**Background**

A purchasing body for public hospitals runs central warehouses where stock stands on wheelless racks. Staff move them with pallet trucks, which ties up people and damages racks. It will buy by tender a low driverless vehicle that follows tape on the floor, drives under a rack, lifts it and carries it away. It expects about 200 a year. Its own technicians will maintain them.

**Goals**

- Carry 600 kg, with the load's centre up to 500 mm above the lifting face and 100 mm off its middle in any direction.
- Lift by 50 mm in under 10 s, and hold the load with the power off.
- Travel at 67 m/min, equally well in both directions.
- Work 20 hours on a charge, moving for a sixth of that time. Charge without opening the vehicle.
- Stop before it touches a person in the path of vehicle or load, in line with ISO 3691-4.

**Constraints**

- Racks have a flat underside 385 mm above the floor. Their legs stand 800 mm apart inside and 900 mm outside. Rack feet must clear the floor by at least 25 mm when carried.
- The tape is magnetic, 30 mm wide, with bends of 1.3 m radius.
- Empty, the vehicle must turn on the spot in an aisle 1.4 m wide.
- Floors are dry painted concrete, out of flat by up to 8 mm within the vehicle's length.
- Mass up to 250 kg, for the sites' goods lifts.
- One technician must be able to change the battery with hand tools. Bearings and other wearing items should be catalogue parts where possible.
- A middle-priced product: cost matters, but not ahead of reliability.
- The maker is a machine builder working mainly in sheet and plate. It can pay for a few small moulds, but not for press tools for large panels. A small crew assembles by hand.

## Design

The rack fixes the height. Its underside is at 385 mm. A stroke of 50 mm would leave its feet only 19 above the worst floor, so I take 60 and put the lifting face at 370 lowered and 430 raised. That leaves 15 mm to drive in and carries the feet 45 mm up. Everything else must fit below, between legs 800 apart.

**Keeping weight on the driven wheels**

The vehicle runs both ways and turns on the spot. A steered drive wheel would need a steering axis and a second motor on it, and would behave differently in reverse. I use two fixed drive wheels at mid-length, steered by their speed difference, with a castor near each corner.

Six wheels on a floor 8 mm out of flat need suspension. Springs would press the drive wheels down with the same force empty and loaded, which is wrong for one of the two. So each drive wheel shares a rocker with its front castor, and the rear castors share a cross rocker. The frame stands on three pivots: two 170 ahead of the axle, one 405 behind it. A load on the plate's middle puts 425/575 = 74% on the side pair, and 235/405 = 58% of that reaches the drive wheels: about 43%, whatever the load.

The price is a narrower stance. With the load 100 ahead and a stop at 0.6 m/s², its weight acts 850 × 0.6/9.81 = 52 further forward, just over the side pivots' line. The frame and lift, about 175 kg centred near the axle, still keep some 0.5 kN on the rear pivot. To a side, 100 plus 43 in a curve at 0.5 m/s² stays inside the 188 available there. Beyond its limits the frame leans 2 degrees on to polyurethane stops, of which there are six.

Vehicle and load come to about 800 kg. Accelerating at 0.6 m/s² takes 480 N, and rolling about 160 N: 640 × 0.08/2 = 26 N m a wheel. A 400 W servo of 1.27 N m through a 20:1 planetary reducer gives 23 N m continuously and 44 at peak, so the two seconds of acceleration are covered. At 67 m/min the 160 mm wheel turns at 133 rpm and the motor at 2,670, under its 3,000.

A size 60 reducer's shaft shouldn't carry a wheel. Each wheel has a hub on two 32006 taper roller bearings, and the tread's mid-plane falls within the outer one. The reducer's splined shaft floats in the hub and gives torque only.

**Sixty millimetres, level, under an off-centre rack**

The lift raises 6.2 kN with its own moving parts. A scissor is nearly flat at this height: at 10 degrees it needs 6.2/tan 10° = 35 kN of push. One central screw leaves 600 kg × 100 mm, about 590 N m, to the guides. I use four Tr24 x 5 screws on a 320 circle. The worst one carries about 4.2 kN when a diagonally offset load is braked. The opposite one is then pulled up by about 1.1 kN, which its circlip and ball bearing hold.

The screws must turn together. A chain would need a tensioner and would stretch. A central gear of 120 teeth, module 2, meshes with a 40-tooth gear on each screw and a 20-tooth pinion. With a 20:1 right-angle reducer that makes 40:1, so 3,000 rpm gives 75 rpm at the screws, 6.25 mm/s and 9.6 s a stroke. The motor could push about 19 kN (1.27 × 40 × 2π/0.005, with 30% left after friction), so the drive's current limits it to 9 kN, or 12 for a moment. The thread's slope is 5/(π × 21.5) = 0.07, below the friction I expect of greased bronze, about 0.1. It should hold without a brake.

Matching four threads, keys and gears in angle would cost hours. Instead each bronze nut has eight tapped holes under four curved slots in the carriage. The fitter rests the carriage on the guide posts' shoulders, turns each nut up until it bears, and bolts it there.

Four steel posts in bronze bushes take side forces and carry hard stops 2 mm beyond the stroke. The carriage bears a 494 drum, whose rim supports the 680 square plate. Plate and deck are aluminium to save mass. The limit sensors stand on the lift's base, so no cable moves with the carriage.

**A frame with a battery-sized hole**

With 200 a year and no large press tools, the frame is laser-cut mild steel: a 6 mm floor and two 6 mm webs that carry the lift to the pivots. Rolled 20 mm plate can be anything from 19.4 to 21.3, so rockers are faced to 18 at their pivots. Bearers and lift rails are faced and reamed as loose bars, and the welding fixture holds them by those faces.

Taking the battery out from above would mean removing the lift plate and deck. It slides out sideways instead, which opens a large window in the right web. I deepen the chord over it from 50 to 76, for (76/50)² = 2.3 times the bending strength, and round the window's corners at R12. My estimate is 130 MPa with the load 100 aft in a stop, to be confirmed with strain gauges.

The shell is 2 mm sheet and carries no payload. It hangs on the deck rails. The bumpers stay on the frame, and the shell lifts off over their spacers. Only the tyres and corner lenses get moulds, both small. Hubs, screws and wheel cores are turned, and the gears are hobbed, the small ones case-hardened.

**Seeing ahead without seeing the legs**

Each end has a solid-state laser scanner, six range sensors for the near corners, and a contact strip. A programmable safety relay selects the field by speed and direction. From 1.12 m/s the vehicle needs 0.15 s × 1.12 + 1.12²/1.2 = 1.21 m, against a field of 1.4 m. The field is 780 wide, because a wider one would see the rack's legs and stop the vehicle under every rack.

Power cables run in a duct on the left web, signals on the right. The wheel motors' leads reach the rockers in bows, since these move only 2 degrees.

**Putting it together and taking it apart**

The frame is welded and coated. The rockers slide straight in with their seats, then come castors, wheels and electrics. The lift is built on the bench, dowelled and bolted to its rails. Bumpers, shell and deck follow, then battery and lift plate. For deep service the order reverses: six plate screws, eight deck screws, four shell screws. A battery change needs four hatch screws and two thumb screws.

**Against the brief**

- 600 kg, 500 high and 100 off the middle: met for standing without leaning. Grip is to be tested. Braking in reverse with the load to one side, the lighter drive wheel keeps about 0.85 kN and must brake with about 240 N, so it needs a friction of 0.3. Starting off forwards shifts the weight the same way and takes 320 N a wheel, which needs nearly 0.4.
- Lift of 50 mm: met, 8 s; the whole stroke takes 60/6.25 = 9.6 s. Holding without power: to be tested under vibration.
- 67 m/min both ways: met by the motor's speed and torque.
- 20 hours: 51.2 V × 24 Ah / 60 W = 20.5 h, on an estimated average power; to be tested. Ageing will soon use up the 2% to spare, so the pack needs more capacity, by an amount that depends on how long the buyer wants it to last. Shuttling without a pause would empty it in about 6.5 h. The charge socket is outside, at the rear.
- Stopping for people: missed in part. The 780 field doesn't cover the outer 60 mm on each side of a 900 rack. Docking at 0.05 m/s relies on the contact strip, which stops the vehicle only on touch, and the flanks have no sensors. The sites need marked lanes or a guard on the racks' legs, and the ISO 3691-4 assessment is still to come. With the lift up the relay must select a field wider than 900; lowered, the vehicle is 684 wide and the 780 one covers it. That takes a safe switch on the lift and a scanner with seven field sets instead of four: two widths at three speeds, and a short one for turning. The flanks, and a carried rack's front corners beside the scanner's fan, need safety sensors that look past the rack's legs. The wider field can't go in without them: a stop from full speed leaves 1.4 − 1.21 = 0.19 m ahead of the bumper, where the fan is only 0.64 m wide. A person at the rack's edge would be out of its sight, and after 2 s the vehicle would start again. The sensors' kind and places have to be worked out. All this adds cost.
- Rack: met on a flat floor. Height is 370, width over the wheel discs 684, and the feet rise 45. On the worst 8 mm floor under 3 remain for driving in, at a rear corner of the plate when only the other side's drive wheel and front castor stand low. Before sag, the feet keep more than their 25. Their worst case has one side's drive wheel and front castor on a high spot, which tips the frame over its other two pivots, and the far rear foot, 560 behind the axle on a rack 1,160 long and 450 out, above another: 45 − 8 − 8 × (450/255 + 155/575)/2 leaves 29, where a stroke of 50 would leave 19. How much of both margins is lost to the sag of tyres, frame and rack must be measured under load. The rack's length is my assumption, for the buyer to confirm.
- Following the tape through 1.3 m bends: to be tested. 0.5 m/s² limits it to 0.8 m/s there. Under a rack the scanner's field passes only 10 mm inside each leg, so tracking there is to be tested too.
- Turning in 1.4 m: met by size; the bumper corners sweep 1.2 m. With the vehicle across the aisle, 183 mm are left ahead of each bumper, less than the shortest scanner field of 0.3 m. So it has to turn there on the contact strips alone, and at 0.025 m/s: from the docking speed of 0.05 the swinging corners would need about 20 mm to stop, and the strips are only 12 thick. The relay must enforce that limit; to be tested. For this and for docking empty, scanner and range sensors need a field as wide as the vehicle but less than √(700² − 340²) − 517 = 95 mm long, or its corners meet the aisle's edges in the turn; the flank sensors need a short one too, because the bumpers' ends swing sideways. Ahead of the axle 517 + 95 = 612 is hardly past a rack's feet at 600, so docking with a rack needs the wide field at 0.3 m, and the racks' places must be checked for that room. From 0.05 m/s the stop takes 10, and about 20 at the swinging corners; whether the sensors see a leg across the whole bumper that close has to be tested.
- Floor 8 mm out of flat: met for the side rockers, not shown for the cross rocker. Both drive wheels 8 up swing their rockers about 1.6 degrees of the 2, and a floor twisted by 8 takes the cross rocker to about 1.95. The 0.05 left is 0.2 mm at its stops, less than a welded frame can hold, so their gap of 7.4 must grow or be set with shims. A square 8 mm step is another matter: from rest it needs 1.7 kN × 35 mm = 59 N m, more than the 44 available. The buyer must say whether floors or goods lifts have such steps; they would need ramps.
- Mass: 190 kg as planned. My sum of the pieces runs about 20 kg higher, still under 250; to be weighed.
- Battery change by one person: met; the pack weighs 12 kg.
- Catalogue wearing parts: met for bearings, bushes, seals and castors. Tyres, lift nuts and the felt ring that wipes the drum are our own.
- Cost: not costed.

To the buyer: the model that follows doesn't have the lift's safe switch, the scanner with seven field sets, the flank and corner sensors, the short field, the 0.025 m/s limit for turning, the larger battery or the cross rocker's wider or shimmed stop gap. The vehicle can't be released until they are in and proven.

design.py (build123d, millimetres) builds the pieces and their assembly, and ends with product, the parts list, where each made piece names the folder of its shop programs. Its other words: bodies: what moves as one, the first standing still; joins: how the copies of a body hold; joints: a tree, each at 0 in the pose drawn; stops: copies that meet at the end of a range; couples: gears, screws, belts and cables; rolls: how it runs on the floor; cables: drawn only; order: each copy with the way it comes from, and how far; show: about six seconds of the product at work; along: threaded on before the wire is fixed; carries: the load of its use; yearly: how many are made in a year; spec: the ratings, loads, sizes and flows of such a product; drives: what moves each axis; tools: tool points with their payload. Part 1 of 4:

FILE: design.py
"""Tape-guided lifting AGV for 600 kg. The front faces -x, the left side -y."""
import functools
import math

from build123d import *


# Deck and shell
LENGTH, WIDTH, CORNER_R = 980, 680, 50  # CORNER_R: of the bumpers and the lift plate
CREASE_Y, FACET_ANGLE, SHELL_R = 274, 10, 40  # beyond its creases each end turns back in a flat facet, then rounds the corner
DECK_TOP, DECK_T, DECK_OPENING = 318, 10, 506
CLEARANCE = 22  # under the shell
SHEET, THICK_SHEET = 2, 3
ARCH_R, ARCH_FLARE, ARCH_LIP, ARCH_TAIL = 90, 20, 18, 6
NOTCH_TOP = 56  # the bumpers' ends pass under the shell's corners
HATCH_X, HATCH_Z, HATCH_W, HATCH_H, HATCH_R, HATCH_GAP = 300, 157, 240, 230, 5, 0.75
HATCH_SCREWS = (212, 202)
HATCH_LAP, HATCH_LAP_Z, HATCH_LEDGE, HATCH_GUSSET = 14, 8, 6, 21
WINDOW_W, WINDOW_H, WINDOW_TOP = 35, 89, 186
LENS_W, LENS_H, LENS_Z, LENS_PROUD, LENS_ANGLE = 21, 79, 184, 0.8, 40
PANE_GAP, PANE_FLANGE, PANE_T = 0.3, 5, 2  # window and lenses are bonded from inside
LAMP_W, LAMP_H, LAMP_SCREWS, LAMP_DEPTH, BOARD_T = 20, 96, 87, 12, 1.6
RANGE_SENSOR_HOLE, CONTROL_HOLE, CONTROL_Y, CONTROL_Z = 14.3, 22.3, 240, 250
RANGE_ROW = [(-290, 122), *[(y, 148) for y in (-240, -80, 80, 240)], (290, 122)]
REAR_CONTROLS = {"charge": -CONTROL_Y, "radio": -CONTROL_Y / 2, "stop": 0, "sounder": CONTROL_Y / 2, "release": 3 * CONTROL_Y / 4, "start": CONTROL_Y}
FOOT_X, FOOT_Y, FOOT_W, FOOT_LEG, FOOT_HOLE, DRIVER_HOLE = 143, 319, 40, 30, 8, 14
FOOT_MOUNT_D, FOOT_MOUNT_H, FOOT_MOUNT_TAP = 20, 20, 6  # the deck rails alone set the shell's height; its feet stand on rubber
FLANGE_L, FLANGE_W, FLANGE_DROP, END_FLANGE_L, END_FLANGE_W = 870, 62, 22, 530, 35
DECK_SCREW_X, DECK_SCREW_Y, GRIP_HOLE_X, GRIP_HOLE_Y, GRIP_HOLE_D = (-420, -100, 100, 420), 323, -140, 262, 22
CLINCH, CLINCH_HOLE, CLINCH_SHANK = {3: (6.3, 1.5), 5: (8.7, 2)}, {3: 4.2, 5: 6.4}, 0.9  # nuts behind the hatch's frame and under the shell's flanges
WIPER_D, WIPER_T, WIPER_SQUEEZE = 526, 3, 1
END_X, SIDE_Y, SHELL_TOP = LENGTH / 2, WIDTH / 2, DECK_TOP - DECK_T
NOTCH_X, NOTCH_Y, FACET = END_X - CORNER_R, SIDE_Y - CORNER_R, math.radians(FACET_ANGLE)
CORNER_Y = SIDE_Y - SHELL_R  # the axis of a shell's corner
CORNER_X = END_X - (CORNER_Y - CREASE_Y) * math.tan(FACET) - SHELL_R / math.cos(FACET)

# Bumpers
BUMPER_OUT, BUMPER_H, STRIP_T, BAR_T, CLIP_L, CLIP_T, CLIP_ROUND, CLIP_SCREWS = 27, 30, 12, 8, 17, 11, 3, 14
BUMPER_MOUNTS, BUMPER_LEAD_Y, LEAD_HOLE, BLOCK = (-260, -140, 140, 260), -170, 8, 20
SPACER_D, SPACER_L, SHELL_SLOT, SHELL_SLOT_H = 12, 10, 16, 27  # the bumpers stand on the frame, and the shell lifts off over their spacers and leads
SHELL_RELIEF_W = 360  # behind a bumper's middle the shell's steel is cut away from the tape sensor
BLOCK_INSET = SPACER_L + STRIP_T + BAR_T - BUMPER_OUT

# Welded frame
PLATE, THICK_PLATE, TUBE, TUBE_WALL = 6, 12, 30, 2
FLOOR_Z, FLOOR_GAP, CASTOR_HOLE, HEAD_HOLE = 26, 1.5, 140, 18
WHEEL_NOTCH_W, WHEEL_NOTCH_Y = 150, 236
WEB_Y, FRONT_WALL_X, REAR_WALL_X = 195, -294, 331  # inner faces
WALL_WINDOW_Y, WALL_WINDOW_Z, WALL_SCREW_Z = (50, 180), (115, 255), (145, 205)
WEB_WINDOW_X, WEB_WINDOW_Z, LEAD_WINDOW_X, LEAD_WINDOW_Z = (-282, -198), ((102, 152), (177, 251)), (190, 320), (84, 126)  # cable ways
CHORD_X, CHORD_TOP, BATTERY_WINDOW_R = 185, 302, 12  # the right web is deepened over the battery, and its sill is too low to draw load
LIFT_RAIL_L, LIFT_RAIL_W, LIFT_RAIL_Y, EAR_ROOT, EAR_TIP = 270, 40, 200, 120, 40
DECK_RAIL_L, DECK_RAIL_Y = 860, 280
GUSSET_Y, GUSSET_L, GUSSET_TOE, GUSSET_KNEE = 36, 105, 15, (52, 60)
BEARER_T, BEARER_W, BEARER_L = 15, 76, 600
# Bearers and lift rails are faced and reamed as loose bars. The welding fixture holds them by these faces and dowel holes, and the seams are stitched
# between the holes. Each pivot's two seats stand on one land, so the three lands need not lie in one plane.
FACING, FACED_Y, FACED_X, FACED_W, FACED_R = 2, 210, 355, 66, 20
FLOOR_TOP, DECK_RAIL_TOP, REAR_WALL_BACK = FLOOR_Z + PLATE, SHELL_TOP - SHEET, REAR_WALL_X + PLATE
WALL_TOP = DECK_RAIL_TOP - TUBE
MOUNT_Z, BEARER_TOP = FLOOR_TOP + BLOCK / 2, FLOOR_TOP + BEARER_T
SEAT_Z, FOOT_Z = BEARER_TOP - FACING, FLOOR_TOP + FOOT_MOUNT_H

# Drive wheels
WHEEL_D, TYRE_W, TYRE_Y, TYRE_EDGE = 160, 50, 283, 4  # TYRE_Y: the inner face
DISC_D, DISC_PROUD, RECESS_D, RECESS_DEPTH, BOSS_D, DIMPLE_D = 124, 9, 60, 3, 28, 14
WHEEL_SCREW_CIRCLE, WHEEL_TURN = 45, 8
WHEEL_WEB, WHEEL_POCKET, WHEEL_POCKET_MOUTH, WHEEL_BORE_DEPTH = 10, 104, 134, 4
RIM_D, TYRE_SKIRT = 146, 4  # the tread lies 7 thick on the core's rim and covers its outer edge
AXLE_Z, CORE_W = WHEEL_D / 2, TYRE_W + DISC_PROUD
WHEEL_SEAT_Y = TYRE_Y + CORE_W - RECESS_DEPTH - WHEEL_WEB

# Wheel hubs on two 32006 taper roller bearings
TAPER_BORE, TAPER_OD, TAPER_W, TAPER_CUP_W = 30, 55, 17, 13
HUB_D, HUB_L, HUB_FLANGE_D, HUB_FLANGE_T, HUB_SCREW_CIRCLE = 70, 53, 98, 10, 85
HUB_PILOT_D, HUB_PILOT_L, HUB_SHOULDER, HUB_SHOULDER_D = 62, 4, (19, 28), 49
SEAL_BORE, SEAL_W = 40, 7
SHAFT_L, SHAFT_FLANGE_D, SHAFT_FLANGE_T, SHAFT_BORE, SHAFT_GRIP = 70, 58, 10, 20, 24
SHAFT_THREAD_L, SHAFT_RELIEF_D, SHAFT_RELIEF_W, SHAFT_PITCH, CAP_PLUG = 7, 27.7, 3.15, 1.5, 8
LOCK_NUT_D, LOCK_NUT_T = 45, 7

# Servo motors of 60 flange and their 20:1 planetary reducers
MOTOR_SQUARE, MOTOR_PILOT, MOTOR_SCREW_CIRCLE, MOTOR_FLANGE_T = 60, 50, 70, 7
MOTOR_L, BRAKE_L, ENCODER_L, MOTOR_SHAFT_L, MOTOR_PLUG_OUT, MOTOR_PLUG_Z = 75, 32, 28, 30, 14, 50
REDUCER_RATIO, REDUCER_L, REDUCER_GEARS_L, REDUCER_PILOT, REDUCER_SCREW_CIRCLE = 20, 85, 58, 40, 52
DRIVE_SHAFT_D, DRIVE_SHAFT_L, DRIVE_SHAFT_COLLAR = 14, 35, 5
DRIVE_KEY_W, DRIVE_KEYWAY = 5, 9.3  # DIN 6885; the hub's keyway is measured from the axis
SPLINES, SPLINE_BORE, SPLINE_W, SPLINE_PLAY = 6, 11, 3, 0.15  # ISO 14, 6 x 11 x 14: the wheel reducers' shafts float in the hubs and carry torque only
BEVEL_DROP, BEVEL_OUT = 88, 62  # the right-angle reducer's motor axis and motor face

# Rockers and castors
ARM_Y, ARM_T, ARM_TIP, ARM_HUB_R, ARM_PIVOT_R, ARM_POCKET = 245, 20, 18, 52, 28, 12
ARM_BOSS_D, ARM_BOSS_T, ARM_KNEE = 44, 18, 80  # plate is 19.4 to 21.3 thick, so arms and seats are faced to size at the pivots
# The frame stands on three pivots, and the side pair puts 43% of the weight on the drive wheels. With their centre 500 above the raised plate,
# 600 kg may rest 250 to a side of its middle or 210 ahead of it, and 200 or 155 in a curve or stop; 150 to a side, a stop needs a friction of 0.4.
# Further out the frame leans by ROCK on to its stops and stands there, clear of the floor: up to 290 to a side, and to the plate's front edge.
PIVOT_X, ROCK = -170, 2  # the drive wheels rise and fall 6 in the frame, which takes a sill of 10
PIN_D, PIN_L, PIN_GROOVE_D, CIRCLIP_T, CIRCLIP_SLOT, CIRCLIP_GAP = 25, 70, 23.9, 1.2, 1.3, 0.5
PIVOT_BUSH_OD, PIVOT_BUSH_L, PIVOT_BUSH_FLANGE, PIVOT_BUSH_T = 32, 20, 39, 3.5
SEAT_W, SEAT_T, SEAT_SCREWS, SEAT_PLAY, END_PLAY = 60, 18, 36, 0.2, 0.1
SEAT_DOWEL_D, SEAT_DOWEL_DEPTH, DOWEL_L = 6, 9, 20  # a dowel in each seat sets the axle's direction
BUFFER_D, BUFFER_H, BUFFER_EDGE, BUFFER_STUD = 30, 10, 1, 7  # 4 kN take a side rocker 0.5 degrees into its stop; the first thing in its way is the arch, at 3.4
TAIL_STOP_X, CROSS_STOP_Y, STOP_PAD, STOP_PAD_T, STOP_PAD_TAP = 95, WEB_Y + PLATE / 2, 32, 15, 9
FRONT_CASTOR_X, REAR_CASTOR_X, CASTOR_Y = -405, 405, 210
CASTOR_H, CASTOR_D, CASTOR_W, CASTOR_TRAIL, CASTOR_PLATE, CASTOR_SCREWS = 100, 75, 56, 20, (84, 71, 8), (64, 45)
PAD_L, PAD_W, PAD_OFFSET = 90, 105, 12.5
ARM_MID_Y, PAD_TOP = ARM_Y + ARM_T / 2, CASTOR_H + THICK_PLATE
HUB_STOP_GAP, TAIL_STOP_GAP, CROSS_STOP_GAP = [round((reach + BUFFER_D / 2 - BUFFER_EDGE) * math.tan(math.radians(ROCK)), 1) for reach in (-PIVOT_X, TAIL_STOP_X - PIVOT_X, CROSS_STOP_Y)]
ARM_LOW, CROSS_TOP = FLOOR_TOP + BUFFER_H + TAIL_STOP_GAP, PAD_TOP + ARM_TIP + 8
STOP_PAD_Z = CROSS_TOP + CROSS_STOP_GAP + BUFFER_H
SEAT_IN = ARM_BOSS_T / 2 + SEAT_PLAY + PIVOT_BUSH_T  # from the arm's middle to a seat
PIN_GROOVE = SEAT_IN + SEAT_T + CIRCLIP_GAP

# Lift plate and drum
LIFT_PLATE, LIFT_PLATE_T, LIFT_PLATE_TOP, LIFT_PLATE_X, PLATE_SCREW_CIRCLE = 680, 8, 370, -20, 400
DRUM_D, STROKE, OVERRUN = 494, 60, 2

# Lift: four Tr24 x 5 screws (ISO 2904) that one gear keeps in step
BASE_Z, BASE_T, BASE_L, BASE_W, BASE_SCREW_X, BASE_SCREW_Y = 160, 20, 330, 450, 90, 210
DOWEL_X, DOWEL_D, DOWEL_SLOT_L, DOWEL_SLOT_DEPTH = 120, 8, 11, 12  # one dowel enters a hole, the other a slot
RECESS_UP, REDUCER_POCKET_D = 8, 62  # thrust bearings and reducer sit this far up in the base
CARRIAGE_Z, CARRIAGE_D, PILLAR_D = 240, DRUM_D - 2 * SHEET, 25
MODULE, CENTRAL_TEETH, SCREW_TEETH, PINION_TEETH, GEAR_W, GEAR_Z, BACKLASH = 2, 120, 40, 20, 20, 183, 0.15
GEAR_WINDOW_D, GEAR_WINDOW_CIRCLE, GEAR_BOSS_D, GEAR_LIP_D, GEAR_LIP_T, PINION_HUB_D = 56, 140, 32, 35, 3, 28
SCREW_D, SCREW_ROOT, NUT_BORE, NUT_ROOT, LEAD, THREAD_TIP, THREAD_ANGLE = 24, 18.5, 19, 24.5, 5, 1.8, 30
SCREW_TOP, SCREW_FOOT, COLLAR_D, COLLAR_T, NECK_D, NECK_L = 127, 66, 30, 6, 18, 10
GEAR_SEAT_D, GEAR_KEY_W, GEAR_KEY_L, GEAR_KEY_DEPTH, GEAR_KEYWAY = 22, 6, 14, 3.5, 13.8  # DIN 6885
JOURNAL_D, JOURNAL_GROOVE_D, THRUST_OD, THRUST_H, RADIAL_OD, RADIAL_W = 20, 19, 40, 14, 42, 12  # 51204 and 6004
HOUSING_D, HOUSING_FLANGE_D, HOUSING_FLANGE_T, HOUSING_DROP, HOUSING_SCREW_CIRCLE = 52, 78, 8, 19, 64
NUT_D, NUT_L, NUT_FLANGE_D, NUT_FLANGE_T, NUT_SCREW_CIRCLE = 34, 26, 64, 10, 52
NUT_HOLES = 8  # each of the carriage's slots spans one pitch of these, so a nut is bolted at whatever turn it bears
POST_X, POST_Y, POST_D, POST_FOOT_D, SPIGOT_L = 150, 50, 20, 28, BASE_T - 1  # the posts stand where the loaded base stays level
POST_WASHER_D, POST_WASHER_T, PINION_WASHER_D, PINION_WASHER_T = 32, 6, 22, 3
GUIDE_BUSH_OD, GUIDE_BUSH_L, GUIDE_BUSH_FLANGE, GUIDE_BUSH_T, GUIDE_PLAY = 26, 15, 32, 3, 0.2  # the bushes end flush with the carriage's top
AXLE_D, AXLE_FOOT_D, AXLE_L, IDLER_OD, IDLER_W = 25, 29, 23.5, 37, 7  # two 6805
LIMIT_X, LIMIT_Z, LIMIT_BRACKET_Y, FLAG_X, FLAG_Y, FLAG_W, FLAG_SCREWS, FLAG_FOOT, FLAG_TAB_H = -255, 150, 16, -214, 30, 36, 18, 26, 14
LIMIT_SCREW_X, LIMIT_FOOT, LIMIT_TAP = (-170, -152), 20, 10  # the sensors' bracket stands on the lift's base
LIMIT_HEIGHTS = (LIMIT_Z - FLAG_TAB_H / 2, LIMIT_Z + STROKE + FLAG_TAB_H / 2)  # each sensor trips as the leading edge of the flag's tab reaches its axis
BASE_TOP, THRUST_Z, GEAR_TOP, CARRIAGE_TOP = BASE_Z + BASE_T, BASE_Z + RECESS_UP, GEAR_Z + GEAR_W, CARRIAGE_Z + THICK_PLATE
RAIL_Z = BASE_Z - THICK_PLATE
SCREW_R, PINION_X = MODULE * (CENTRAL_TEETH + SCREW_TEETH) / 2, MODULE * (CENTRAL_TEETH + PINION_TEETH) / 2
SCREW_TURN, PINION_TURN = 180 / SCREW_TEETH, 180 / PINION_TEETH  # a gap faces the central gear
GEAR_BOSS_T, PINION_HUB_L = GEAR_Z - THRUST_Z - THRUST_H, GEAR_Z - THRUST_Z - DRIVE_SHAFT_COLLAR
JOURNAL_GROOVE = GEAR_TOP - BASE_Z + HOUSING_DROP + END_PLAY  # below the screw's collar
POST_STOP = CARRIAGE_Z - OVERRUN - GUIDE_BUSH_T - BASE_TOP
POST_L = POST_STOP + GUIDE_BUSH_L + STROKE + 2 * OVERRUN
AXLE_FOOT = GEAR_TOP - GEAR_LIP_T - 2 * IDLER_W - BASE_TOP
PILLAR_L = LIFT_PLATE_TOP - LIFT_PLATE_T - CARRIAGE_TOP
DRUM_H = THICK_PLATE + PILLAR_L  # its rim carries the plate's overhang
FLAG_L = CARRIAGE_Z - LIMIT_Z

# Battery and electrics
BATTERY_X, BATTERY_W, BATTERY_L, BATTERY_H, BATTERY_FACE_Y = 265, 122, 364, 168, 283
HANDLE_D, HANDLE_L, HANDLE_OUT, HANDLE_Z = 10, 110, 45, 80
TRAY_Z, TRAY_LIP, TRAY_L, TRAY_BEARER_Y = 50, 22, 389, (-40, 300)
MOUTH_ROOT, MOUTH_L, RAMP_ANGLE, FLARE_ANGLE = 3, 19, 15, 20  # the tray's mouth dips under the hatch's sill, and its lips open out
SOCKET_Z, SOCKET_NOSE, SOCKET_SCREWS, SOCKET_L, SOCKET_ENTRY, SOCKET_PLATE_TOP = 100, (40, 24), 60, 25, 14, 130
SOCKET_FLOAT, SHOULDER_D, SHOULDER_L, SHOULDER_THREAD = 1.5, 8, 10, 11  # the socket floats on two shoulder screws; its plate stops the battery
CLAMP_POST_W, CLAMP_L, CLAMP_H, CLAMP_Z, CLAMP_SCREWS = 34, 80, 50, 190, 30
CUSHION, CUSHION_T, CUSHION_FITTED = 35, 16, 11  # a foam pad keeps the battery against its stop
DRIVE_X, DRIVE_PITCH, DRIVE_SCREWS, DRIVE_H = -250, 125, 110, 44
RESISTOR_X, RESISTOR_SCREWS, RESISTOR_H = -100, 140, 20
FUSE_AT, FUSE_SCREWS, FUSE_H, CONTACTOR_AT, CONTACTOR_SCREWS, CONTACTOR_H = (278, -258), 74, 36, (195, -270), 62, 62
PRECHARGE_AT, DIODE_AT, SMALL_UNIT_SCREWS, SMALL_UNIT_H = (228, -158), (298, -158), 56, 30
TAPE_X, TAPE_Z, TAPE_L, TAPE_T, TAPE_H = 474, 24, 180, 20, 40
TAPE_ROOM, TAPE_END_ROOM = 20, 30  # free of steel behind a sensor and beyond its ends
TAPE_BRACKET_Y, TAPE_BRACKET_W, TAPE_BRACKET_FOOT, TAPE_BRACKET_LEG, TAPE_BRACKET_EDGE = 65, 30, 42, 31, 10
SHELF_X, SHELF_L, SHELF_W, SHELF_T, SHELF_STANDOFF, SHELF_STUD, SHELF_POSTS = -397, 166, 290, 5, 60, 8, (100, 264)
BOARD_X, BOARD_L, BOARD_W, BOARD_SCREWS, BOARD_STANDOFF = -378, 90, 140, (80, 130), 10
CONVERTER_AT, RELAY_AT, UNIT_SCREWS, LASER_X, LASER_SCREWS = (-385, -101), (-385, 101), 104, -461, 20
RELAY_W, RELAY_H = 45, 85
BOARD_PLUGS = {"left lamp": (-37, -50), "laser": (-37, -30), "range": (-37, -10), "tape": (-37, 10), "start": (-37, 30), "right lamp": (-37, 50),
               "supply": (37, -52), "drives": (37, -32), "limits": (37, -12), "rear": (37, 18), "safety": (37, 48)}
DUCT_W, DUCT_DEPTH, DUCT_WALL, DUCT_L, DUCT_X, DUCT_Z, DUCT_SCREWS = 15, 25, 1.2, 280, -40, 134, 220
SHELF_Z = FLOOR_TOP + SHELF_STANDOFF
SHELF_TOP = SHELF_Z + SHELF_T
BATTERY_BACK_Y, BATTERY_Z = BATTERY_FACE_Y - BATTERY_L, TRAY_Z + SHEET
BATTERY_WINDOW_X, BATTERY_WINDOW_TOP = BATTERY_X - BATTERY_W / 2 - 6, BATTERY_Z + BATTERY_H + 6

# Fits, whose clearance comes off the shaft, and ISO coarse threads
SLIP, RUN, BOND, PRESS, GRIP, CUP_GRIP = 0.03, 0.07, 0.06, 0.04, 0.012, 0.03  # the last two hold bearing rings: k6 on shafts and M7 in bores; P7 for taper cups
LEAD_IN = 0.5
PITCH = {3: 0.5, 4: 0.7, 5: 0.8, 6: 1, 8: 1.25, 10: 1.5}
TAP_DRILL = {3: 2.5, 4: 3.3, 5: 4.2, 6: 5, 8: 6.8, 10: 8.5}
CLEAR = {3: 3.4, 4: 4.5, 5: 5.5, 6: 6.6, 8: 9, 10: 11}
SINK = {size: 2.24 * size for size in PITCH}  # ISO 10642
COUNTERBORE_M5 = 9.5
SEAT_TAP, POST_TAP, PILLAR_TAP, CLIP_TAP = 17, 21, 16, 7.5  # depths of thread

ON, UNDER = (Align.CENTER, Align.CENTER, Align.MIN), (Align.CENTER, Align.CENTER, Align.MAX)
UP, DOWN, FRONT, REAR, LEFT, RIGHT = (0, 0, 1), (0, 0, -1), (-1, 0, 0), (1, 0, 0), (0, -1, 0), (0, 1, 0)
SIDES = (-1, 1)


def circle_of(diameter, count, start=0, x=0, y=0):
    turns = [math.radians(start + 360 * k / count) for k in range(count)]
    return [(x + diameter / 2 * math.cos(t), y + diameter / 2 * math.sin(t)) for t in turns]


def grid_of(length, width, x=0, y=0):
    return [(x + i * length / 2, y + k * width / 2) for i in SIDES for k in SIDES]


def facing(x, y, z, way):
    """A place whose z axis points that way; where that is level, its y axis points up."""
    across = (1, 0, 0) if way[2] else (-way[1], way[0], 0)
    return Plane((x, y, z), x_dir=across, z_dir=way).location


def on_panel(end, y, z):
    """A place on the front (-1) or the rear (1) of the shell, or on its facet; z outward."""
    turn = FACET if abs(y) > CREASE_Y else 0
    return facing(end * (END_X - (abs(y) - CREASE_Y) * math.tan(turn)), y, z, (end * math.cos(turn), math.copysign(math.sin(turn), y), 0))


def on_axle(side, y, turn=0):
    """A place on the drive axle, z outward."""
    return Plane((0, side * y, AXLE_Z), x_dir=(1, 0, 0), z_dir=(0, side, 0)).location * Rot(0, 0, turn)


# Hole patterns that two pieces share
STATIONS = circle_of(2 * SCREW_R, 4, 45)
POSTS = grid_of(2 * POST_X, 2 * POST_Y)
PILLARS = circle_of(PLATE_SCREW_CIRCLE, 6, x=LIFT_PLATE_X)
HOUSING_SCREWS = [p for x, y in STATIONS for p in circle_of(HOUSING_SCREW_CIRCLE, 4, 0, x, y)]
NUT_SCREWS = [p for x, y in STATIONS for p in circle_of(NUT_SCREW_CIRCLE, 4, 45, x, y)]
BASE_SCREWS = [(x, side * BASE_SCREW_Y) for side in SIDES for x in (-BASE_SCREW_X, 0, BASE_SCREW_X)]
DOWELS = [(side * DOWEL_X, side * BASE_SCREW_Y) for side in SIDES]
FLAG_HOLES = [(FLAG_X + k * FLAG_SCREWS / 2, FLAG_Y + FLAG_FOOT - 9) for k in SIDES]
LIMIT_HOLES = [(x, LIMIT_BRACKET_Y + LIMIT_FOOT - 9) for x in LIMIT_SCREW_X]
DECK_SCREWS = [(x, side * DECK_SCREW_Y) for side in SIDES for x in DECK_SCREW_X]
SHELL_FEET = grid_of(2 * FOOT_X, 2 * FOOT_Y)
CASTORS = [(x, side * CASTOR_Y) for x in (FRONT_CASTOR_X, REAR_CASTOR_X) for side in SIDES]
SIDE_SEAT_HOLES = [p for side in SIDES for p in grid_of(SEAT_SCREWS, 2 * SEAT_IN + SEAT_T, PIVOT_X, side * ARM_MID_Y)]
REAR_SEAT_HOLES = grid_of(2 * SEAT_IN + SEAT_T, SEAT_SCREWS, REAR_CASTOR_X)
SEAT_HOLES = SIDE_SEAT_HOLES + REAR_SEAT_HOLES
SIDE_SEAT_DOWELS = [(PIVOT_X, side * ARM_MID_Y + k * (SEAT_IN + SEAT_T / 2)) for side in SIDES for k in SIDES]
REAR_SEAT_DOWELS = [(REAR_CASTOR_X + k * (SEAT_IN + SEAT_T / 2), 0) for k in SIDES]
TAIL_STOPS, HUB_STOPS, CROSS_STOPS = [[(x, side * y) for side in SIDES] for x, y in ((TAIL_STOP_X, ARM_MID_Y), (0, ARM_MID_Y), (REAR_CASTOR_X, CROSS_STOP_Y))]
DRIVES = [(DRIVE_X, k * DRIVE_PITCH) for k in (-1, 0, 1)]
POWER_SCREWS = [(x, y + k * apart / 2) for (x, y), apart in (*[(at, DRIVE_SCREWS) for at in DRIVES], ((RESISTOR_X, 0), RESISTOR_SCREWS), (PRECHARGE_AT, SMALL_UNIT_SCREWS),
                                                             (DIODE_AT, SMALL_UNIT_SCREWS), (FUSE_AT, FUSE_SCREWS), (CONTACTOR_AT, CONTACTOR_SCREWS)) for k in SIDES]
DUCT_HOLES = [(DUCT_X + k * DUCT_SCREWS / 2, DUCT_Z) for k in SIDES]
TAPE_FOOT_HOLE, TAPE_LEG_HOLE = TAPE_BRACKET_FOOT - TAPE_BRACKET_EDGE, TAPE_BRACKET_LEG - TAPE_BRACKET_EDGE
TAPE_SCREWS = grid_of(2 * (TAPE_X - TAPE_T / 2 - TAPE_FOOT_HOLE), 2 * TAPE_BRACKET_Y)
SHELF_STANDOFFS = grid_of(*SHELF_POSTS, BOARD_X)
REAR_STANDOFFS = [(-x, y) for x, y in SHELF_STANDOFFS[:2]]
BOARD_HOLES = grid_of(*BOARD_SCREWS, BOARD_X)
UNIT_HOLES = [(x + k * UNIT_SCREWS / 2, y) for x, y in (CONVERTER_AT, RELAY_AT) for k in SIDES]
LASER_HOLES = [(LASER_X + k * LASER_SCREWS / 2, 0) for k in SIDES]
REAR_LASER_HOLES = [(-x, y) for x, y in LASER_HOLES]
LENS_WAYS = [tuple(Vector(FRONT).rotate(Axis.Z, -side * LENS_ANGLE)) for side in SIDES]
LENS_PLACES = [facing(-CORNER_X, side * CORNER_Y, LENS_Z, way) * Pos(0, 0, SHELL_R) for side, way in zip(SIDES, LENS_WAYS)]


# Features and sketches

def half_section(*points):
    """Half of a turned piece, from (diameter, z) points."""
    return Plane.XZ * Face(Wire.make_polygon([(d / 2, z) for d, z in points]))


def rims(part, diameter, *heights):
    """The round edges of that diameter at those heights."""
    return [e for e in part.edges().filter_by(GeomType.CIRCLE) if abs(2 * e.radius - diameter) < 0.01 and any((e.arc_center - Vector(0, 0, z)).length < 0.01 for z in heights)]


def mouths(part, diameter, z):
    """The mouths of all upright holes of that diameter at that height."""
    return [e for e in part.edges().filter_by(GeomType.CIRCLE) if abs(2 * e.radius - diameter) < 0.01 and abs(e.arc_center.Z - z) < 0.01]


def round_holes(places, diameter):
    with Locations(*places):
        Circle(diameter / 2, mode=Mode.SUBTRACT)


def drilled_depth(size, depth):
    return depth + 2 * PITCH[size]


def blind_thread(size, depth):
    """A tapped hole with its drill's run-out and point."""
    Cylinder(size / 2, depth, align=UNDER, mode=Mode.SUBTRACT)
    Cylinder(TAP_DRILL[size] / 2, drilled_depth(size, depth), align=UNDER, mode=Mode.SUBTRACT)
    with Locations((0, 0, -drilled_depth(size, depth))):
        Cone(0, TAP_DRILL[size] / 2, 0.3 * TAP_DRILL[size], align=UNDER, mode=Mode.SUBTRACT)


def countersunk(size):
    CounterSinkHole(CLEAR[size] / 2, SINK[size] / 2, counter_sink_angle=90)


def span(x0, x1, y0, y1, radius=0):
    """A rectangle between two corners."""
    face = Plane(((x0 + x1) / 2, (y0 + y1) / 2, 0)) * Face.make_rect(abs(x1 - x0), abs(y1 - y0))
    return face.fillet_2d(radius, face.vertices()) if radius else face


def round_corners(sketch, points, radius):
    fillet([sketch.vertices().sort_by_distance((x, y, 0))[0] for x, y in points], radius)


def angle_section(foot, leg, thickness):
    """A bent angle, inner radius of one thickness: the outer corner at the origin, the foot along +x, the leg along +y."""
    with BuildSketch() as angle:
        Polygon((0, 0), (foot, 0), (foot, thickness), (thickness, thickness), (thickness, leg), (0, leg), align=None)
        fillet(angle.vertices().sort_by_distance((thickness, thickness, 0))[0], thickness)
        fillet(angle.vertices().sort_by_distance((0, 0, 0))[0], 2 * thickness)
    return angle.sketch


def mouth_section(angle):
    """A tongue of sheet that leaves along +x and is bent toward -y by that angle, inner radius of one thickness."""
    at = lambda radius, turn, run=0: Vector(MOUTH_ROOT, -SHEET) + Vector(run, radius).rotate(Axis.Z, -turn)
    with BuildSketch() as tongue:
        with BuildLine():
            for radius in (SHEET, 2 * SHEET):
                ThreePointArc(at(radius, 0), at(radius, angle / 2), at(radius, angle))
            Polyline(at(SHEET, angle), at(SHEET, angle, MOUTH_L), at(2 * SHEET, angle, MOUTH_L), at(2 * SHEET, angle))
            Polyline(at(SHEET, 0), (0, 0), (0, SHEET), at(2 * SHEET, 0))
        make_face()
    return tongue.sketch


def gear_outline(teeth):
    """Involute spur teeth of 20 degrees; the first lies on +x."""
    pitch, pressure = MODULE * teeth / 2, math.radians(20)
    base, tip, root = pitch * math.cos(pressure), pitch + MODULE, pitch - 1.25 * MODULE
    involute = lambda angle: math.tan(angle) - angle
    half = lambda r: (math.pi * MODULE / 2 - BACKLASH) / (2 * pitch) + involute(pressure) - involute(math.acos(min(base / r, 1)))
    radii = [max(base, root) + (tip - max(base, root)) * k / 5 for k in range(6)]
    at = lambda r, angle: Vector(r * math.cos(angle), r * math.sin(angle))
    edges, step = [], 2 * math.pi / teeth
    for middle in (k * step for k in range(teeth)):
        for way in SIDES:
            edges.append(Edge.make_spline([at(r, middle + way * half(r)) for r in radii]))
            if base > root:
                edges.append(Edge.make_line(at(root, middle + way * half(root)), at(base, middle + way * half(base))))
        edges.append(Edge.make_three_point_arc(at(tip, middle - half(tip)), at(tip, middle), at(tip, middle + half(tip))))
        edges.append(Edge.make_three_point_arc(at(root, middle + half(root)), at(root, middle + step / 2), at(root, middle + step - half(root))))
    outline = Face(Wire(edges))
    return outline if outline.normal_at().Z > 0 else -outline


def keyed_bore(bore, key, reach):
    """A bore with its keyway toward +x."""
    with BuildSketch() as hole:
        Circle(bore / 2)
        add(span(0, reach, -key / 2, key / 2))
    return hole.sketch


def spline_section(play=0):
    """Straight-sided splines; the first lies on +x."""
    with BuildSketch() as splines:
        Circle(SPLINE_BORE / 2 - play)
        with PolarLocations(DRIVE_SHAFT_D / 2, SPLINES):
            Rectangle(DRIVE_SHAFT_D / 2, SPLINE_W - play)
        Circle(DRIVE_SHAFT_D / 2 - play, mode=Mode.INTERSECT)
    return splines.sketch


def thread_turn(root_d, open_d):
    """One turn of the trapezoidal groove, right-handed, starting on +x at z = 0."""
    mouth = THREAD_TIP / 2 + abs(open_d - root_d) / 2 * math.tan(math.radians(THREAD_ANGLE / 2))
    groove = half_section((root_d, -THREAD_TIP / 2), (open_d, -mouth), (open_d, mouth), (root_d, THREAD_TIP / 2))
    return Solid.sweep(groove, Wire([Edge.make_helix(LEAD, LEAD, root_d / 2)]), is_frenet=True)


# Shell, deck and what shows on them

def body_outline(inset=0):
    """The plan of shell and deck."""
    crease = END_X - inset, CREASE_Y - inset * math.tan(FACET / 2)
    corner = crease[0] - (SIDE_Y - inset - crease[1]) * math.tan(FACET), SIDE_Y - inset
    with BuildSketch() as outline:
        Polygon((0, 0), (crease[0], 0), crease, corner, (0, corner[1]), align=None)
        round_corners(outline, (crease, corner), SHELL_R - inset)
        mirror(about=Plane.YZ)
        mirror(about=Plane.XZ)
    return outline.sketch


def arch_opening():
    with BuildSketch() as arch:
        with BuildLine():
            flare = RadiusArc((ARCH_R + ARCH_FLARE, CLEARANCE), (ARCH_R, CLEARANCE + ARCH_FLARE), ARCH_FLARE)
            jamb = Line(flare @ 1, (ARCH_R, AXLE_Z))
            mirror([flare, jamb], about=Plane.YZ)
            CenterArc((0, AXLE_Z), ARCH_R, 0, 180)
            Line((-ARCH_R - ARCH_FLARE, CLEARANCE), flare @ 0)
        make_face()
    return arch.sketch


def window_outline(grow=0):
    """Square above and round below, about the middle of its top edge."""
    with BuildSketch() as outline:
        add(span(-WINDOW_W / 2 - grow, WINDOW_W / 2 + grow, WINDOW_W / 2 - WINDOW_H, grow))
        with Locations((0, WINDOW_W / 2 - WINDOW_H)):
            Circle(WINDOW_W / 2 + grow)
    return outline.sketch


def end_holes(end):
    """(y, z, diameter) of the round holes in the front (-1) or the rear (1) of the shell."""
    controls = REAR_CONTROLS.values() if end > 0 else (-CONTROL_Y, CONTROL_Y)
    return [*[(y, z, RANGE_SENSOR_HOLE) for y, z in RANGE_ROW], *[(y, CONTROL_Z, CONTROL_HOLE) for y in controls]]


def shell_notches():
    """What is cut from the shell's lower edge behind a bumper, for its spacers, its lead and the tape sensor."""
    with BuildSketch() as notches:
        with Locations((0, CLEARANCE)):
            RectangleRounded(SHELL_RELIEF_W, 2 * SHELL_SLOT_H, SHELL_SLOT / 2)
            with GridLocations(2 * max(BUMPER_MOUNTS), 0, 2, 1):
                SlotOverall(2 * SHELL_SLOT_H, SHELL_SLOT, rotation=90)
    return notches.sketch


def make_shell():
    with BuildPart() as shell:
        with BuildSketch(Plane.XY.offset(CLEARANCE)):
            add(body_outline())
            add(body_outline(SHEET), mode=Mode.SUBTRACT)
        extrude(amount=SHELL_TOP - CLEARANCE)
        with GridLocations(LENGTH, WIDTH, 2, 2):  # notches for the bumpers' ends, through the corners and square into the facets
            Box(LENGTH - 2 * NOTCH_X, 2 * SHELL_R, NOTCH_TOP, align=ON, mode=Mode.SUBTRACT)
        for end in SIDES:
            for side in SIDES:
                with Locations(on_panel(end, side * NOTCH_Y, 0) * Pos(end * side * SHELL_R / 2, 0)):
                    Box(SHELL_R, 2 * NOTCH_TOP, SHELL_R, mode=Mode.SUBTRACT)
        extrude(Plane.XZ * arch_opening(), amount=WIDTH, both=True, mode=Mode.SUBTRACT)
        with BuildSketch(facing(HATCH_X, SIDE_Y, HATCH_Z, RIGHT)):
            RectangleRounded(HATCH_W + 2 * HATCH_GAP, HATCH_H + 2 * HATCH_GAP, HATCH_R + HATCH_GAP)
        extrude(amount=-SHEET, mode=Mode.SUBTRACT)
        with BuildSketch(*LENS_PLACES):
            SlotOverall(LENS_H + 2 * PANE_GAP, LENS_W + 2 * PANE_GAP, rotation=90)
        extrude(amount=3 * SHEET, both=True, mode=Mode.SUBTRACT)
        for end in SIDES:
            for y, z, diameter in end_holes(end):
                with Locations(on_panel(end, y, z)):
                    Hole(diameter / 2, 2 * SHEET)
            with BuildSketch(Plane.YZ.offset(end * END_X)):
                add(shell_notches())
                with Locations((0, WINDOW_TOP)):
                    add(window_outline(PANE_GAP))
            extrude(amount=2 * SHEET, both=True, mode=Mode.SUBTRACT)
    return shell.part


def make_arch_liner():
    """The lip inside a wheel arch."""
    foot = ARCH_R + ARCH_FLARE
    with BuildPart() as liner:
        with BuildSketch():
            with Locations((0, AXLE_Z)):
                Circle(ARCH_R + SHEET)
                Rectangle(2 * foot, 2 * foot, align=(Align.CENTER, Align.MAX), mode=Mode.SUBTRACT)
            add(span(-ARCH_R - SHEET, ARCH_R + SHEET, CLEARANCE + ARCH_FLARE, AXLE_Z))
            add(span(-foot, foot, CLEARANCE, CLEARANCE + ARCH_FLARE))
            round_holes([(k * foot, CLEARANCE + ARCH_FLARE) for k in SIDES], 2 * (ARCH_FLARE - SHEET))
            add(span(-foot - ARCH_TAIL, foot + ARCH_TAIL, CLEARANCE, CLEARANCE + SHEET))
            add(arch_opening(), mode=Mode.SUBTRACT)
        extrude(amount=ARCH_LIP)
    return liner.part


FLANGE_HOLES = [([(SIDE_Y - SHEET - DECK_SCREW_Y, x) for x in DECK_SCREW_X], CLINCH_HOLE[5]), ([(SIDE_Y - SHEET - FOOT_Y, k * FOOT_X) for k in SIDES], DRIVER_HOLE)]


def make_shell_flange():
    """Lies between deck and deck rail; x runs inward, y downward."""
    with BuildPart() as flange:
        extrude(angle_section(FLANGE_W, FLANGE_DROP, SHEET), amount=FLANGE_L / 2, both=True)
        with BuildSketch(Plane.XZ):
            for places, diameter in FLANGE_HOLES:  # for the deck's nuts, and over the feet's screws
                with Locations(*places):
                    Circle(diameter / 2)
        extrude(amount=-SHEET, mode=Mode.SUBTRACT)
    return flange.part


def make_end_flange():
    """Stiffens the shell's top edge above the controls."""
    with BuildPart() as flange:
        extrude(angle_section(END_FLANGE_W, FLANGE_DROP, SHEET), amount=END_FLANGE_L / 2, both=True)
    return flange.part


def make_shell_foot():
    with BuildPart() as foot:
        extrude(angle_section(FOOT_LEG, FOOT_LEG, THICK_SHEET), amount=FOOT_W / 2, both=True)
        with Locations(Location((SIDE_Y - SHEET - FOOT_Y, 0, 0), (90, 0, 0))):
            Hole(FOOT_HOLE / 2, THICK_SHEET)
    return foot.part


def make_hatch_frame():
    with BuildPart() as frame:
        with BuildSketch():
            RectangleRounded(HATCH_W + 2 * HATCH_LAP, HATCH_H + 2 * HATCH_LAP_Z, HATCH_R)
            RectangleRounded(HATCH_W - 2 * HATCH_LEDGE, HATCH_H - 2 * HATCH_LEDGE, 2, mode=Mode.SUBTRACT)
            with GridLocations(HATCH_W, HATCH_H, 2, 2):
                RectangleRounded(2 * HATCH_GUSSET, 2 * HATCH_GUSSET, 7)
            RectangleRounded(HATCH_W + 2 * HATCH_LAP, HATCH_H + 2 * HATCH_LAP_Z, HATCH_R, mode=Mode.INTERSECT)
            round_holes(grid_of(*HATCH_SCREWS), CLINCH_HOLE[3])
        extrude(amount=THICK_SHEET)
    return frame.part


def make_hatch():
    with BuildPart() as hatch:
        with BuildSketch():
            RectangleRounded(HATCH_W, HATCH_H, HATCH_R)
        extrude(amount=SHEET)
        with Locations(*[(x, y, SHEET) for x, y in grid_of(*HATCH_SCREWS)]):
            countersunk(3)
    return hatch.part


def make_deck():
    with BuildPart() as deck:
        with BuildSketch():
            add(body_outline())
            Circle(DECK_OPENING / 2, mode=Mode.SUBTRACT)
            round_holes([(GRIP_HOLE_X, side * GRIP_HOLE_Y) for side in SIDES], GRIP_HOLE_D)
        extrude(amount=DECK_T)
        with Locations(*[(x, y, DECK_T) for x, y in DECK_SCREWS]):
            countersunk(5)
    return deck.part


def make_wiper():
    with BuildPart() as wiper:
        with BuildSketch():
            Circle(WIPER_D / 2)
            Circle(DRUM_D / 2 - WIPER_SQUEEZE, mode=Mode.SUBTRACT)
        extrude(amount=WIPER_T)
    return wiper.part


def make_window():
    with BuildPart() as window:
        with BuildSketch() as flange:
            add(window_outline(PANE_FLANGE))
            fillet(flange.vertices().group_by(Axis.Y)[-1], PANE_FLANGE)
        extrude(amount=-PANE_T)
        extrude(window_outline(), amount=SHEET, dir=UP)
    return window.part


LENS_CORNER = Location((0, 0, -SHELL_R), (90, 0, 0))  # the axis of the shell's corner, seen from a lens


def lens_crown(inset):
    with BuildPart() as crown:
        with BuildSketch(Plane.XY.offset(-LAMP_DEPTH)):
            SlotOverall(LENS_H - 2 * inset, LENS_W - 2 * inset, rotation=90)
        extrude(amount=LAMP_DEPTH + SHEET)
        with Locations(LENS_CORNER):
            Cylinder(SHELL_R + LENS_PROUD - inset, 2 * LAMP_H, mode=Mode.INTERSECT)
    return crown.part


def make_corner_lens():
    """Origin on the shell's outer face; it follows the corner's curve."""
    inside, post = SHELL_R - SHEET, LAMP_DEPTH - SHEET - PANE_T / 2
    with BuildPart() as lens:
        with BuildSketch(Plane.XY.offset(-LAMP_DEPTH)):  # flange
            RectangleRounded(LENS_W + 2 * PANE_FLANGE, LAMP_H, PANE_FLANGE)
        extrude(amount=LAMP_DEPTH)
        with Locations(LENS_CORNER):
            Cylinder(inside, 2 * LAMP_H, mode=Mode.INTERSECT)
        add(lens_crown(0))
        add(lens_crown(PANE_T), mode=Mode.SUBTRACT)
        with Locations(LENS_CORNER):
            Cylinder(inside - PANE_T, 2 * LAMP_H, mode=Mode.SUBTRACT)
        with Locations(*[(0, k * LAMP_SCREWS / 2, -LAMP_DEPTH) for k in SIDES]):  # bosses for the lamp board's 2.9 tapping screws
            Cone(3, 3.2, post, align=ON)
            Cone(1.25, 1.15, 8.5, align=ON, mode=Mode.SUBTRACT)
    return lens.part


def bumper_band(outer, thickness, back):
    """A band round the end of the robot: +x outward from the shell's face, cut off at x = back."""
    with BuildSketch() as band:
        with Locations((BUMPER_OUT - END_X, 0)):
            RectangleRounded(LENGTH - 2 * outer, WIDTH - 2 * outer, CORNER_R - outer)
            RectangleRounded(LENGTH - 2 * (outer + thickness), WIDTH - 2 * (outer + thickness), CORNER_R - outer - thickness, mode=Mode.SUBTRACT)
        add(span(back, LENGTH, -WIDTH, WIDTH), mode=Mode.INTERSECT)
    return band.sketch


STRIP_END = BUMPER_OUT - CORNER_R
CLIP_X = STRIP_END - CLIP_L / 2


def make_bumper_rail():
    with BuildPart() as rail:
        extrude(bumper_band(STRIP_T, BAR_T, STRIP_END - CLIP_L), amount=BUMPER_H, dir=UP)
        with Locations(*[facing(BUMPER_OUT - STRIP_T, y, MOUNT_Z - CLEARANCE, REAR) for y in BUMPER_MOUNTS]):
            countersunk(6)
        with Locations(facing(BUMPER_OUT - STRIP_T, BUMPER_LEAD_Y, MOUNT_Z - CLEARANCE, REAR)):
            Hole(LEAD_HOLE / 2)
        with Locations(*[facing(CLIP_X, 0, (BUMPER_H + k * CLIP_SCREWS) / 2, RIGHT) for k in SIDES]):
            Cylinder(CLEAR[4] / 2, WIDTH, mode=Mode.SUBTRACT)
    return rail.part


def make_bumper_strip():
    with BuildPart() as strip:
        extrude(bumper_band(0, STRIP_T, STRIP_END), amount=BUMPER_H, dir=UP)
        outer = [e for e in strip.edges() if abs(e.tangent_at().Z) < 0.5 and (e.center().X > BUMPER_OUT - 1 or e.geom_type == GeomType.CIRCLE and e.radius > CORNER_R - 1)]
        fillet(outer, 4.5)
    return strip.part


def make_bumper_clip():
    """Closes the contact strip's end; z = 0 lies on the rail."""
    with BuildPart() as clip:
        Box(CLIP_L, BUMPER_H, CLIP_T, align=ON)
        fillet(clip.edges().filter_by(Axis.X).group_by(Axis.Z)[-1], CLIP_ROUND)
        with Locations(*[facing(0, k * CLIP_SCREWS / 2, 0, DOWN) for k in SIDES]):
            blind_thread(4, CLIP_TAP)
    return clip.part

# Frame

def make_floor_plate():
    with BuildPart() as floor:
        with BuildSketch():
            add(body_outline(SHEET + FLOOR_GAP))
            with GridLocations(LENGTH, WIDTH, 2, 2):  # room for the bumpers' ends
                RectangleRounded(2 * CORNER_R, 2 * CORNER_R - 10, 10, mode=Mode.SUBTRACT)
            with GridLocations(0, WIDTH, 1, 2):  # wheels and arch liners
                RectangleRounded(WHEEL_NOTCH_W, WIDTH - 2 * WHEEL_NOTCH_Y, 10, mode=Mode.SUBTRACT)
                RectangleRounded(2 * (ARCH_R + ARCH_FLARE + ARCH_TAIL) + 10, 2 * (SHEET + ARCH_LIP + 3), 6, mode=Mode.SUBTRACT)
            with GridLocations(LENGTH, 0, 2, 1):  # tape sensors
                RectangleRounded(LENGTH - 2 * TAPE_X + TAPE_T + 2 * TAPE_ROOM, TAPE_L + 2 * TAPE_END_ROOM, 10, mode=Mode.SUBTRACT)
            round_holes(CASTORS, CASTOR_HOLE)
            for seats, turn in ((SIDE_SEAT_DOWELS, 0), (REAR_SEAT_DOWELS, 90)):  # the seats' screws bear on the bearers
                with Locations(*seats):
                    SlotOverall(SEAT_SCREWS + HEAD_HOLE, HEAD_HOLE, rotation=turn, mode=Mode.SUBTRACT)
            round_holes(TAIL_STOPS, 8)
            round_holes(SHELL_FEET + SHELF_STANDOFFS + REAR_STANDOFFS, 6)
            round_holes(POWER_SCREWS + TAPE_SCREWS, 5)
        extrude(amount=PLATE)
    return floor.part


def web_outline():
    """High at both ends and low under the lift, with a nose over the cross rocker's end; x as on the robot, y up."""
    saddle, nose, tip, chin = LIFT_RAIL_L / 2 + 10, REAR_CASTOR_X - STOP_PAD / 2, REAR_CASTOR_X + STOP_PAD / 2, STOP_PAD_Z + STOP_PAD_T
    throat = REAR_WALL_BACK, PAD_TOP + 15
    with BuildSketch() as web:
        add(span(FRONT_WALL_X - PLATE, REAR_WALL_BACK, FLOOR_TOP, WALL_TOP))
        Polygon(throat, (nose - 10, chin), (tip, chin), (tip, chin + 20), (REAR_WALL_X + (PLATE + TUBE) / 2, WALL_TOP), (REAR_WALL_BACK, WALL_TOP), align=None)
        Polygon((-saddle, RAIL_Z), (saddle, RAIL_Z), (saddle + 20, BATTERY_WINDOW_TOP), (saddle + 20, DECK_TOP), (-saddle - 20, DECK_TOP), (-saddle - 20, BATTERY_WINDOW_TOP), align=None, mode=Mode.SUBTRACT)
        round_corners(web, [(k * saddle, RAIL_Z) for k in SIDES], 10)
        round_corners(web, [throat], 30)
        add(span(-MOTOR_SQUARE + 8, MOTOR_SQUARE - 16, FLOOR_TOP + 7, 2 * AXLE_Z - FLOOR_TOP - 5, 8), mode=Mode.SUBTRACT)  # the drive motor swings here
        for heights in WEB_WINDOW_Z:
            add(span(*WEB_WINDOW_X, *heights, 8), mode=Mode.SUBTRACT)
        add(span(PIVOT_X - BEARER_W / 2 - 0.5, PIVOT_X + BEARER_W / 2 + 0.5, 0, BEARER_TOP), mode=Mode.SUBTRACT)
        round_holes(DUCT_HOLES, 5)
    return web.sketch


def make_side_web():
    """The left web; only the battery's leads pass it."""
    with BuildPart() as web:
        with BuildSketch():
            add(web_outline())
            add(span(*LEAD_WINDOW_X, *LEAD_WINDOW_Z, 20), mode=Mode.SUBTRACT)
        extrude(amount=PLATE)
    return web.part


def make_battery_web():
    """The right web; the battery slides through it."""
    with BuildPart() as web:
        with BuildSketch():
            add(web_outline())
            add(span(CHORD_X, REAR_WALL_X + (PLATE - TUBE) / 2, WALL_TOP, CHORD_TOP))
            add(span(BATTERY_WINDOW_X, REAR_WALL_X, TRAY_Z - BATTERY_WINDOW_R, BATTERY_WINDOW_TOP, BATTERY_WINDOW_R), mode=Mode.SUBTRACT)
        extrude(amount=PLATE)
    return web.part


def make_bulkhead():
    with BuildPart() as wall:
        with BuildSketch():
            add(span(-WEB_Y, WEB_Y, FLOOR_TOP, WALL_TOP))
            for side in SIDES:
                add(span(side * WALL_WINDOW_Y[0], side * WALL_WINDOW_Y[1], *WALL_WINDOW_Z, 8), mode=Mode.SUBTRACT)
            round_holes([(0, z) for z in WALL_SCREW_Z], 5)
        extrude(amount=PLATE)
    return wall.part


def make_pivot_bearer():
    """Lies across the floor, under both webs and the side rockers' seats."""
    with BuildPart() as bearer:
        with BuildSketch():
            add(span(PIVOT_X - BEARER_W / 2, PIVOT_X + BEARER_W / 2, -BEARER_L / 2, BEARER_L / 2, 3))
            round_holes(SIDE_SEAT_HOLES, CLEAR[8])
            round_holes(SIDE_SEAT_DOWELS, SEAT_DOWEL_D)
        extrude(amount=BEARER_T)
        with BuildSketch(Plane.XY.offset(BEARER_T)):
            for side in SIDES:
                add(span(PIVOT_X - BEARER_W, PIVOT_X + BEARER_W, side * FACED_Y, side * SIDE_Y))
        extrude(amount=-FACING, mode=Mode.SUBTRACT)
    return bearer.part


def make_rear_bearer():
    """Lies between the gussets, under the cross rocker's seats."""
    with BuildPart() as bearer:
        with BuildSketch():
            add(span(REAR_WALL_BACK, REAR_WALL_BACK + GUSSET_L, -GUSSET_Y, GUSSET_Y, 3))
            round_holes(REAR_SEAT_HOLES, CLEAR[8])
            round_holes(REAR_SEAT_DOWELS, SEAT_DOWEL_D)
        extrude(amount=BEARER_T)
        with BuildSketch(Plane.XY.offset(BEARER_T)):
            add(span(FACED_X, END_X, -FACED_W / 2, FACED_W / 2, FACED_R))
        extrude(amount=-FACING, mode=Mode.SUBTRACT)
    return bearer.part


def make_gusset():
    """Takes the rear pivot's moment up the bulkhead to the cross tube."""
    top, instep = WALL_TOP - FLOOR_TOP, (GUSSET_KNEE[0], GUSSET_TOE)
    with BuildPart() as gusset:
        with BuildSketch() as flat:
            Polygon((0, 0), (GUSSET_L, 0), (GUSSET_L, GUSSET_TOE), instep, GUSSET_KNEE, ((TUBE - PLATE) / 2, top), (0, top), align=None)
            round_corners(flat, [instep], 5)
        extrude(amount=PLATE)
    return gusset.part


def make_stop_pad():
    """It is welded to its web and tapped before the web goes into the frame."""
    with BuildPart() as pad:
        with BuildSketch():
            RectangleRounded(STOP_PAD, STOP_PAD, 4)
        extrude(amount=STOP_PAD_T)
        with Locations(facing(0, 0, 0, DOWN)):
            blind_thread(8, STOP_PAD_TAP)
    return pad.part


RAIL_SCREWS = [(x, BASE_SCREW_Y - LIFT_RAIL_Y) for x in (-BASE_SCREW_X, 0, BASE_SCREW_X)]
RAIL_DOWEL, RAIL_STOP = (DOWEL_X, BASE_SCREW_Y - LIFT_RAIL_Y), (0, ARM_MID_Y - LIFT_RAIL_Y)
RAIL_REACH = RAIL_STOP[1] + BUFFER_D / 2 + 2


def make_lift_rail():
    """Its ear carries the stop over the side rocker's hub."""
    ear = [(-EAR_ROOT / 2, LIFT_RAIL_W / 2), (EAR_ROOT / 2, LIFT_RAIL_W / 2), (EAR_TIP / 2, RAIL_REACH), (-EAR_TIP / 2, RAIL_REACH)]
    with BuildPart() as rail:
        with BuildSketch() as flat:
            RectangleRounded(LIFT_RAIL_L, LIFT_RAIL_W, 3)
            Polygon(*ear, align=None)
            round_corners(flat, ear, 12)
            round_holes([*RAIL_SCREWS, RAIL_STOP], 8)
            round_holes([RAIL_DOWEL], DOWEL_D)
        extrude(amount=THICK_PLATE)
    return rail.part


def tube_section():
    with BuildSketch(Plane.YZ) as section:
        RectangleRounded(TUBE, TUBE, 2 * TUBE_WALL)
        RectangleRounded(TUBE - 2 * TUBE_WALL, TUBE - 2 * TUBE_WALL, TUBE_WALL, mode=Mode.SUBTRACT)
    return section.sketch


def make_deck_rail():
    with BuildPart() as rail:
        extrude(tube_section(), amount=DECK_RAIL_L / 2, both=True)
    return rail.part


CROSS_TUBE_L = 2 * DECK_RAIL_Y - TUBE


def make_cross_tube():
    with BuildPart() as tube:
        extrude(tube_section(), amount=CROSS_TUBE_L / 2, both=True)
    return tube.part


def make_mount_block():
    with BuildPart() as block:
        Box(BLOCK, BLOCK, BLOCK)
        Hole(6 / 2)
    return block.part


def make_tray_bearer():
    with BuildPart() as bearer:
        Box(BATTERY_W, TRAY_Z - FLOOR_TOP, PLATE, align=ON)
    return bearer.part


TRAY_W, MOUTH_RELIEF = BATTERY_W + 2 * SHEET + 2, 2 * SHEET + 1


def make_battery_tray():
    """A channel along +y from the socket's plate, with a ramp and two wings at its mouth."""
    with BuildPart() as tray:
        with BuildSketch(Plane.XZ):
            with Locations((-TRAY_W / 2, 0)):
                add(angle_section(TRAY_W / 2, TRAY_LIP, SHEET))
        extrude(amount=-TRAY_L)
        extrude(Plane((0, TRAY_L, 0), x_dir=RIGHT, z_dir=REAR) * mouth_section(RAMP_ANGLE), amount=TRAY_W / 2 - MOUTH_RELIEF, dir=FRONT)
        extrude(Plane((-TRAY_W / 2, TRAY_L, TRAY_LIP), x_dir=RIGHT, z_dir=DOWN) * mouth_section(FLARE_ANGLE), amount=TRAY_LIP - MOUTH_RELIEF, dir=DOWN)
        mirror(about=Plane.YZ)
    return tray.part


SOCKET_HOLES = [(BATTERY_X + k * SOCKET_SCREWS / 2, SOCKET_Z) for k in SIDES]


def make_socket_plate():
    """Stands on the floor against the rear bulkhead; x as on the robot, y up."""
    with BuildPart() as plate:
        with BuildSketch():
            add(span(BATTERY_X - BATTERY_W / 2, REAR_WALL_X, FLOOR_TOP, SOCKET_PLATE_TOP))
            with Locations((BATTERY_X, SOCKET_Z)):
                RectangleRounded(SOCKET_NOSE[0] + 2 * SOCKET_FLOAT + 1, SOCKET_NOSE[1] + 2 * SOCKET_FLOAT + 1, 4, mode=Mode.SUBTRACT)
            round_holes(SOCKET_HOLES, 6)
        extrude(amount=THICK_PLATE)
    return plate.part


CLAMP_HOLES = [(CLAMP_POST_W / 2, CLAMP_Z + k * CLAMP_SCREWS / 2) for k in SIDES]


def make_clamp_post():
    with BuildPart() as post:
        with BuildSketch():
            add(span(0, CLAMP_POST_W, FLOOR_TOP, DECK_RAIL_TOP - TUBE))
            round_holes(CLAMP_HOLES, 6)
        extrude(amount=PLATE)
    return post.part


def make_battery_clamp():
    with BuildPart() as clamp:
        with BuildSketch():
            add(span(CLAMP_POST_W - CLAMP_L, CLAMP_POST_W, CLAMP_Z - CLAMP_H / 2, CLAMP_Z + CLAMP_H / 2, 5))
            round_holes(CLAMP_HOLES, CLEAR[6])
        extrude(amount=THICK_SHEET)
    return clamp.part


# Rockers
ARM_HOLDS, CROSS_HOLDS = [(-95, 0), (-260, 8)], [(-70, 12), (70, 12)]  # screws hold the blanks here while they are bored
SPOT_FACE = (ARM_T - ARM_BOSS_T) / 2


def pivot_boss(arm, x):
    """The bore for the pin, and a spot face on each side for the bushes' flanges."""
    with Locations(facing(x, 0, ARM_T, UP), facing(x, 0, 0, DOWN)):
        CounterBoreHole(PIN_D / 2, ARM_BOSS_D / 2, SPOT_FACE)
    chamfer(mouths(arm, PIN_D, ARM_T - SPOT_FACE), LEAD_IN)
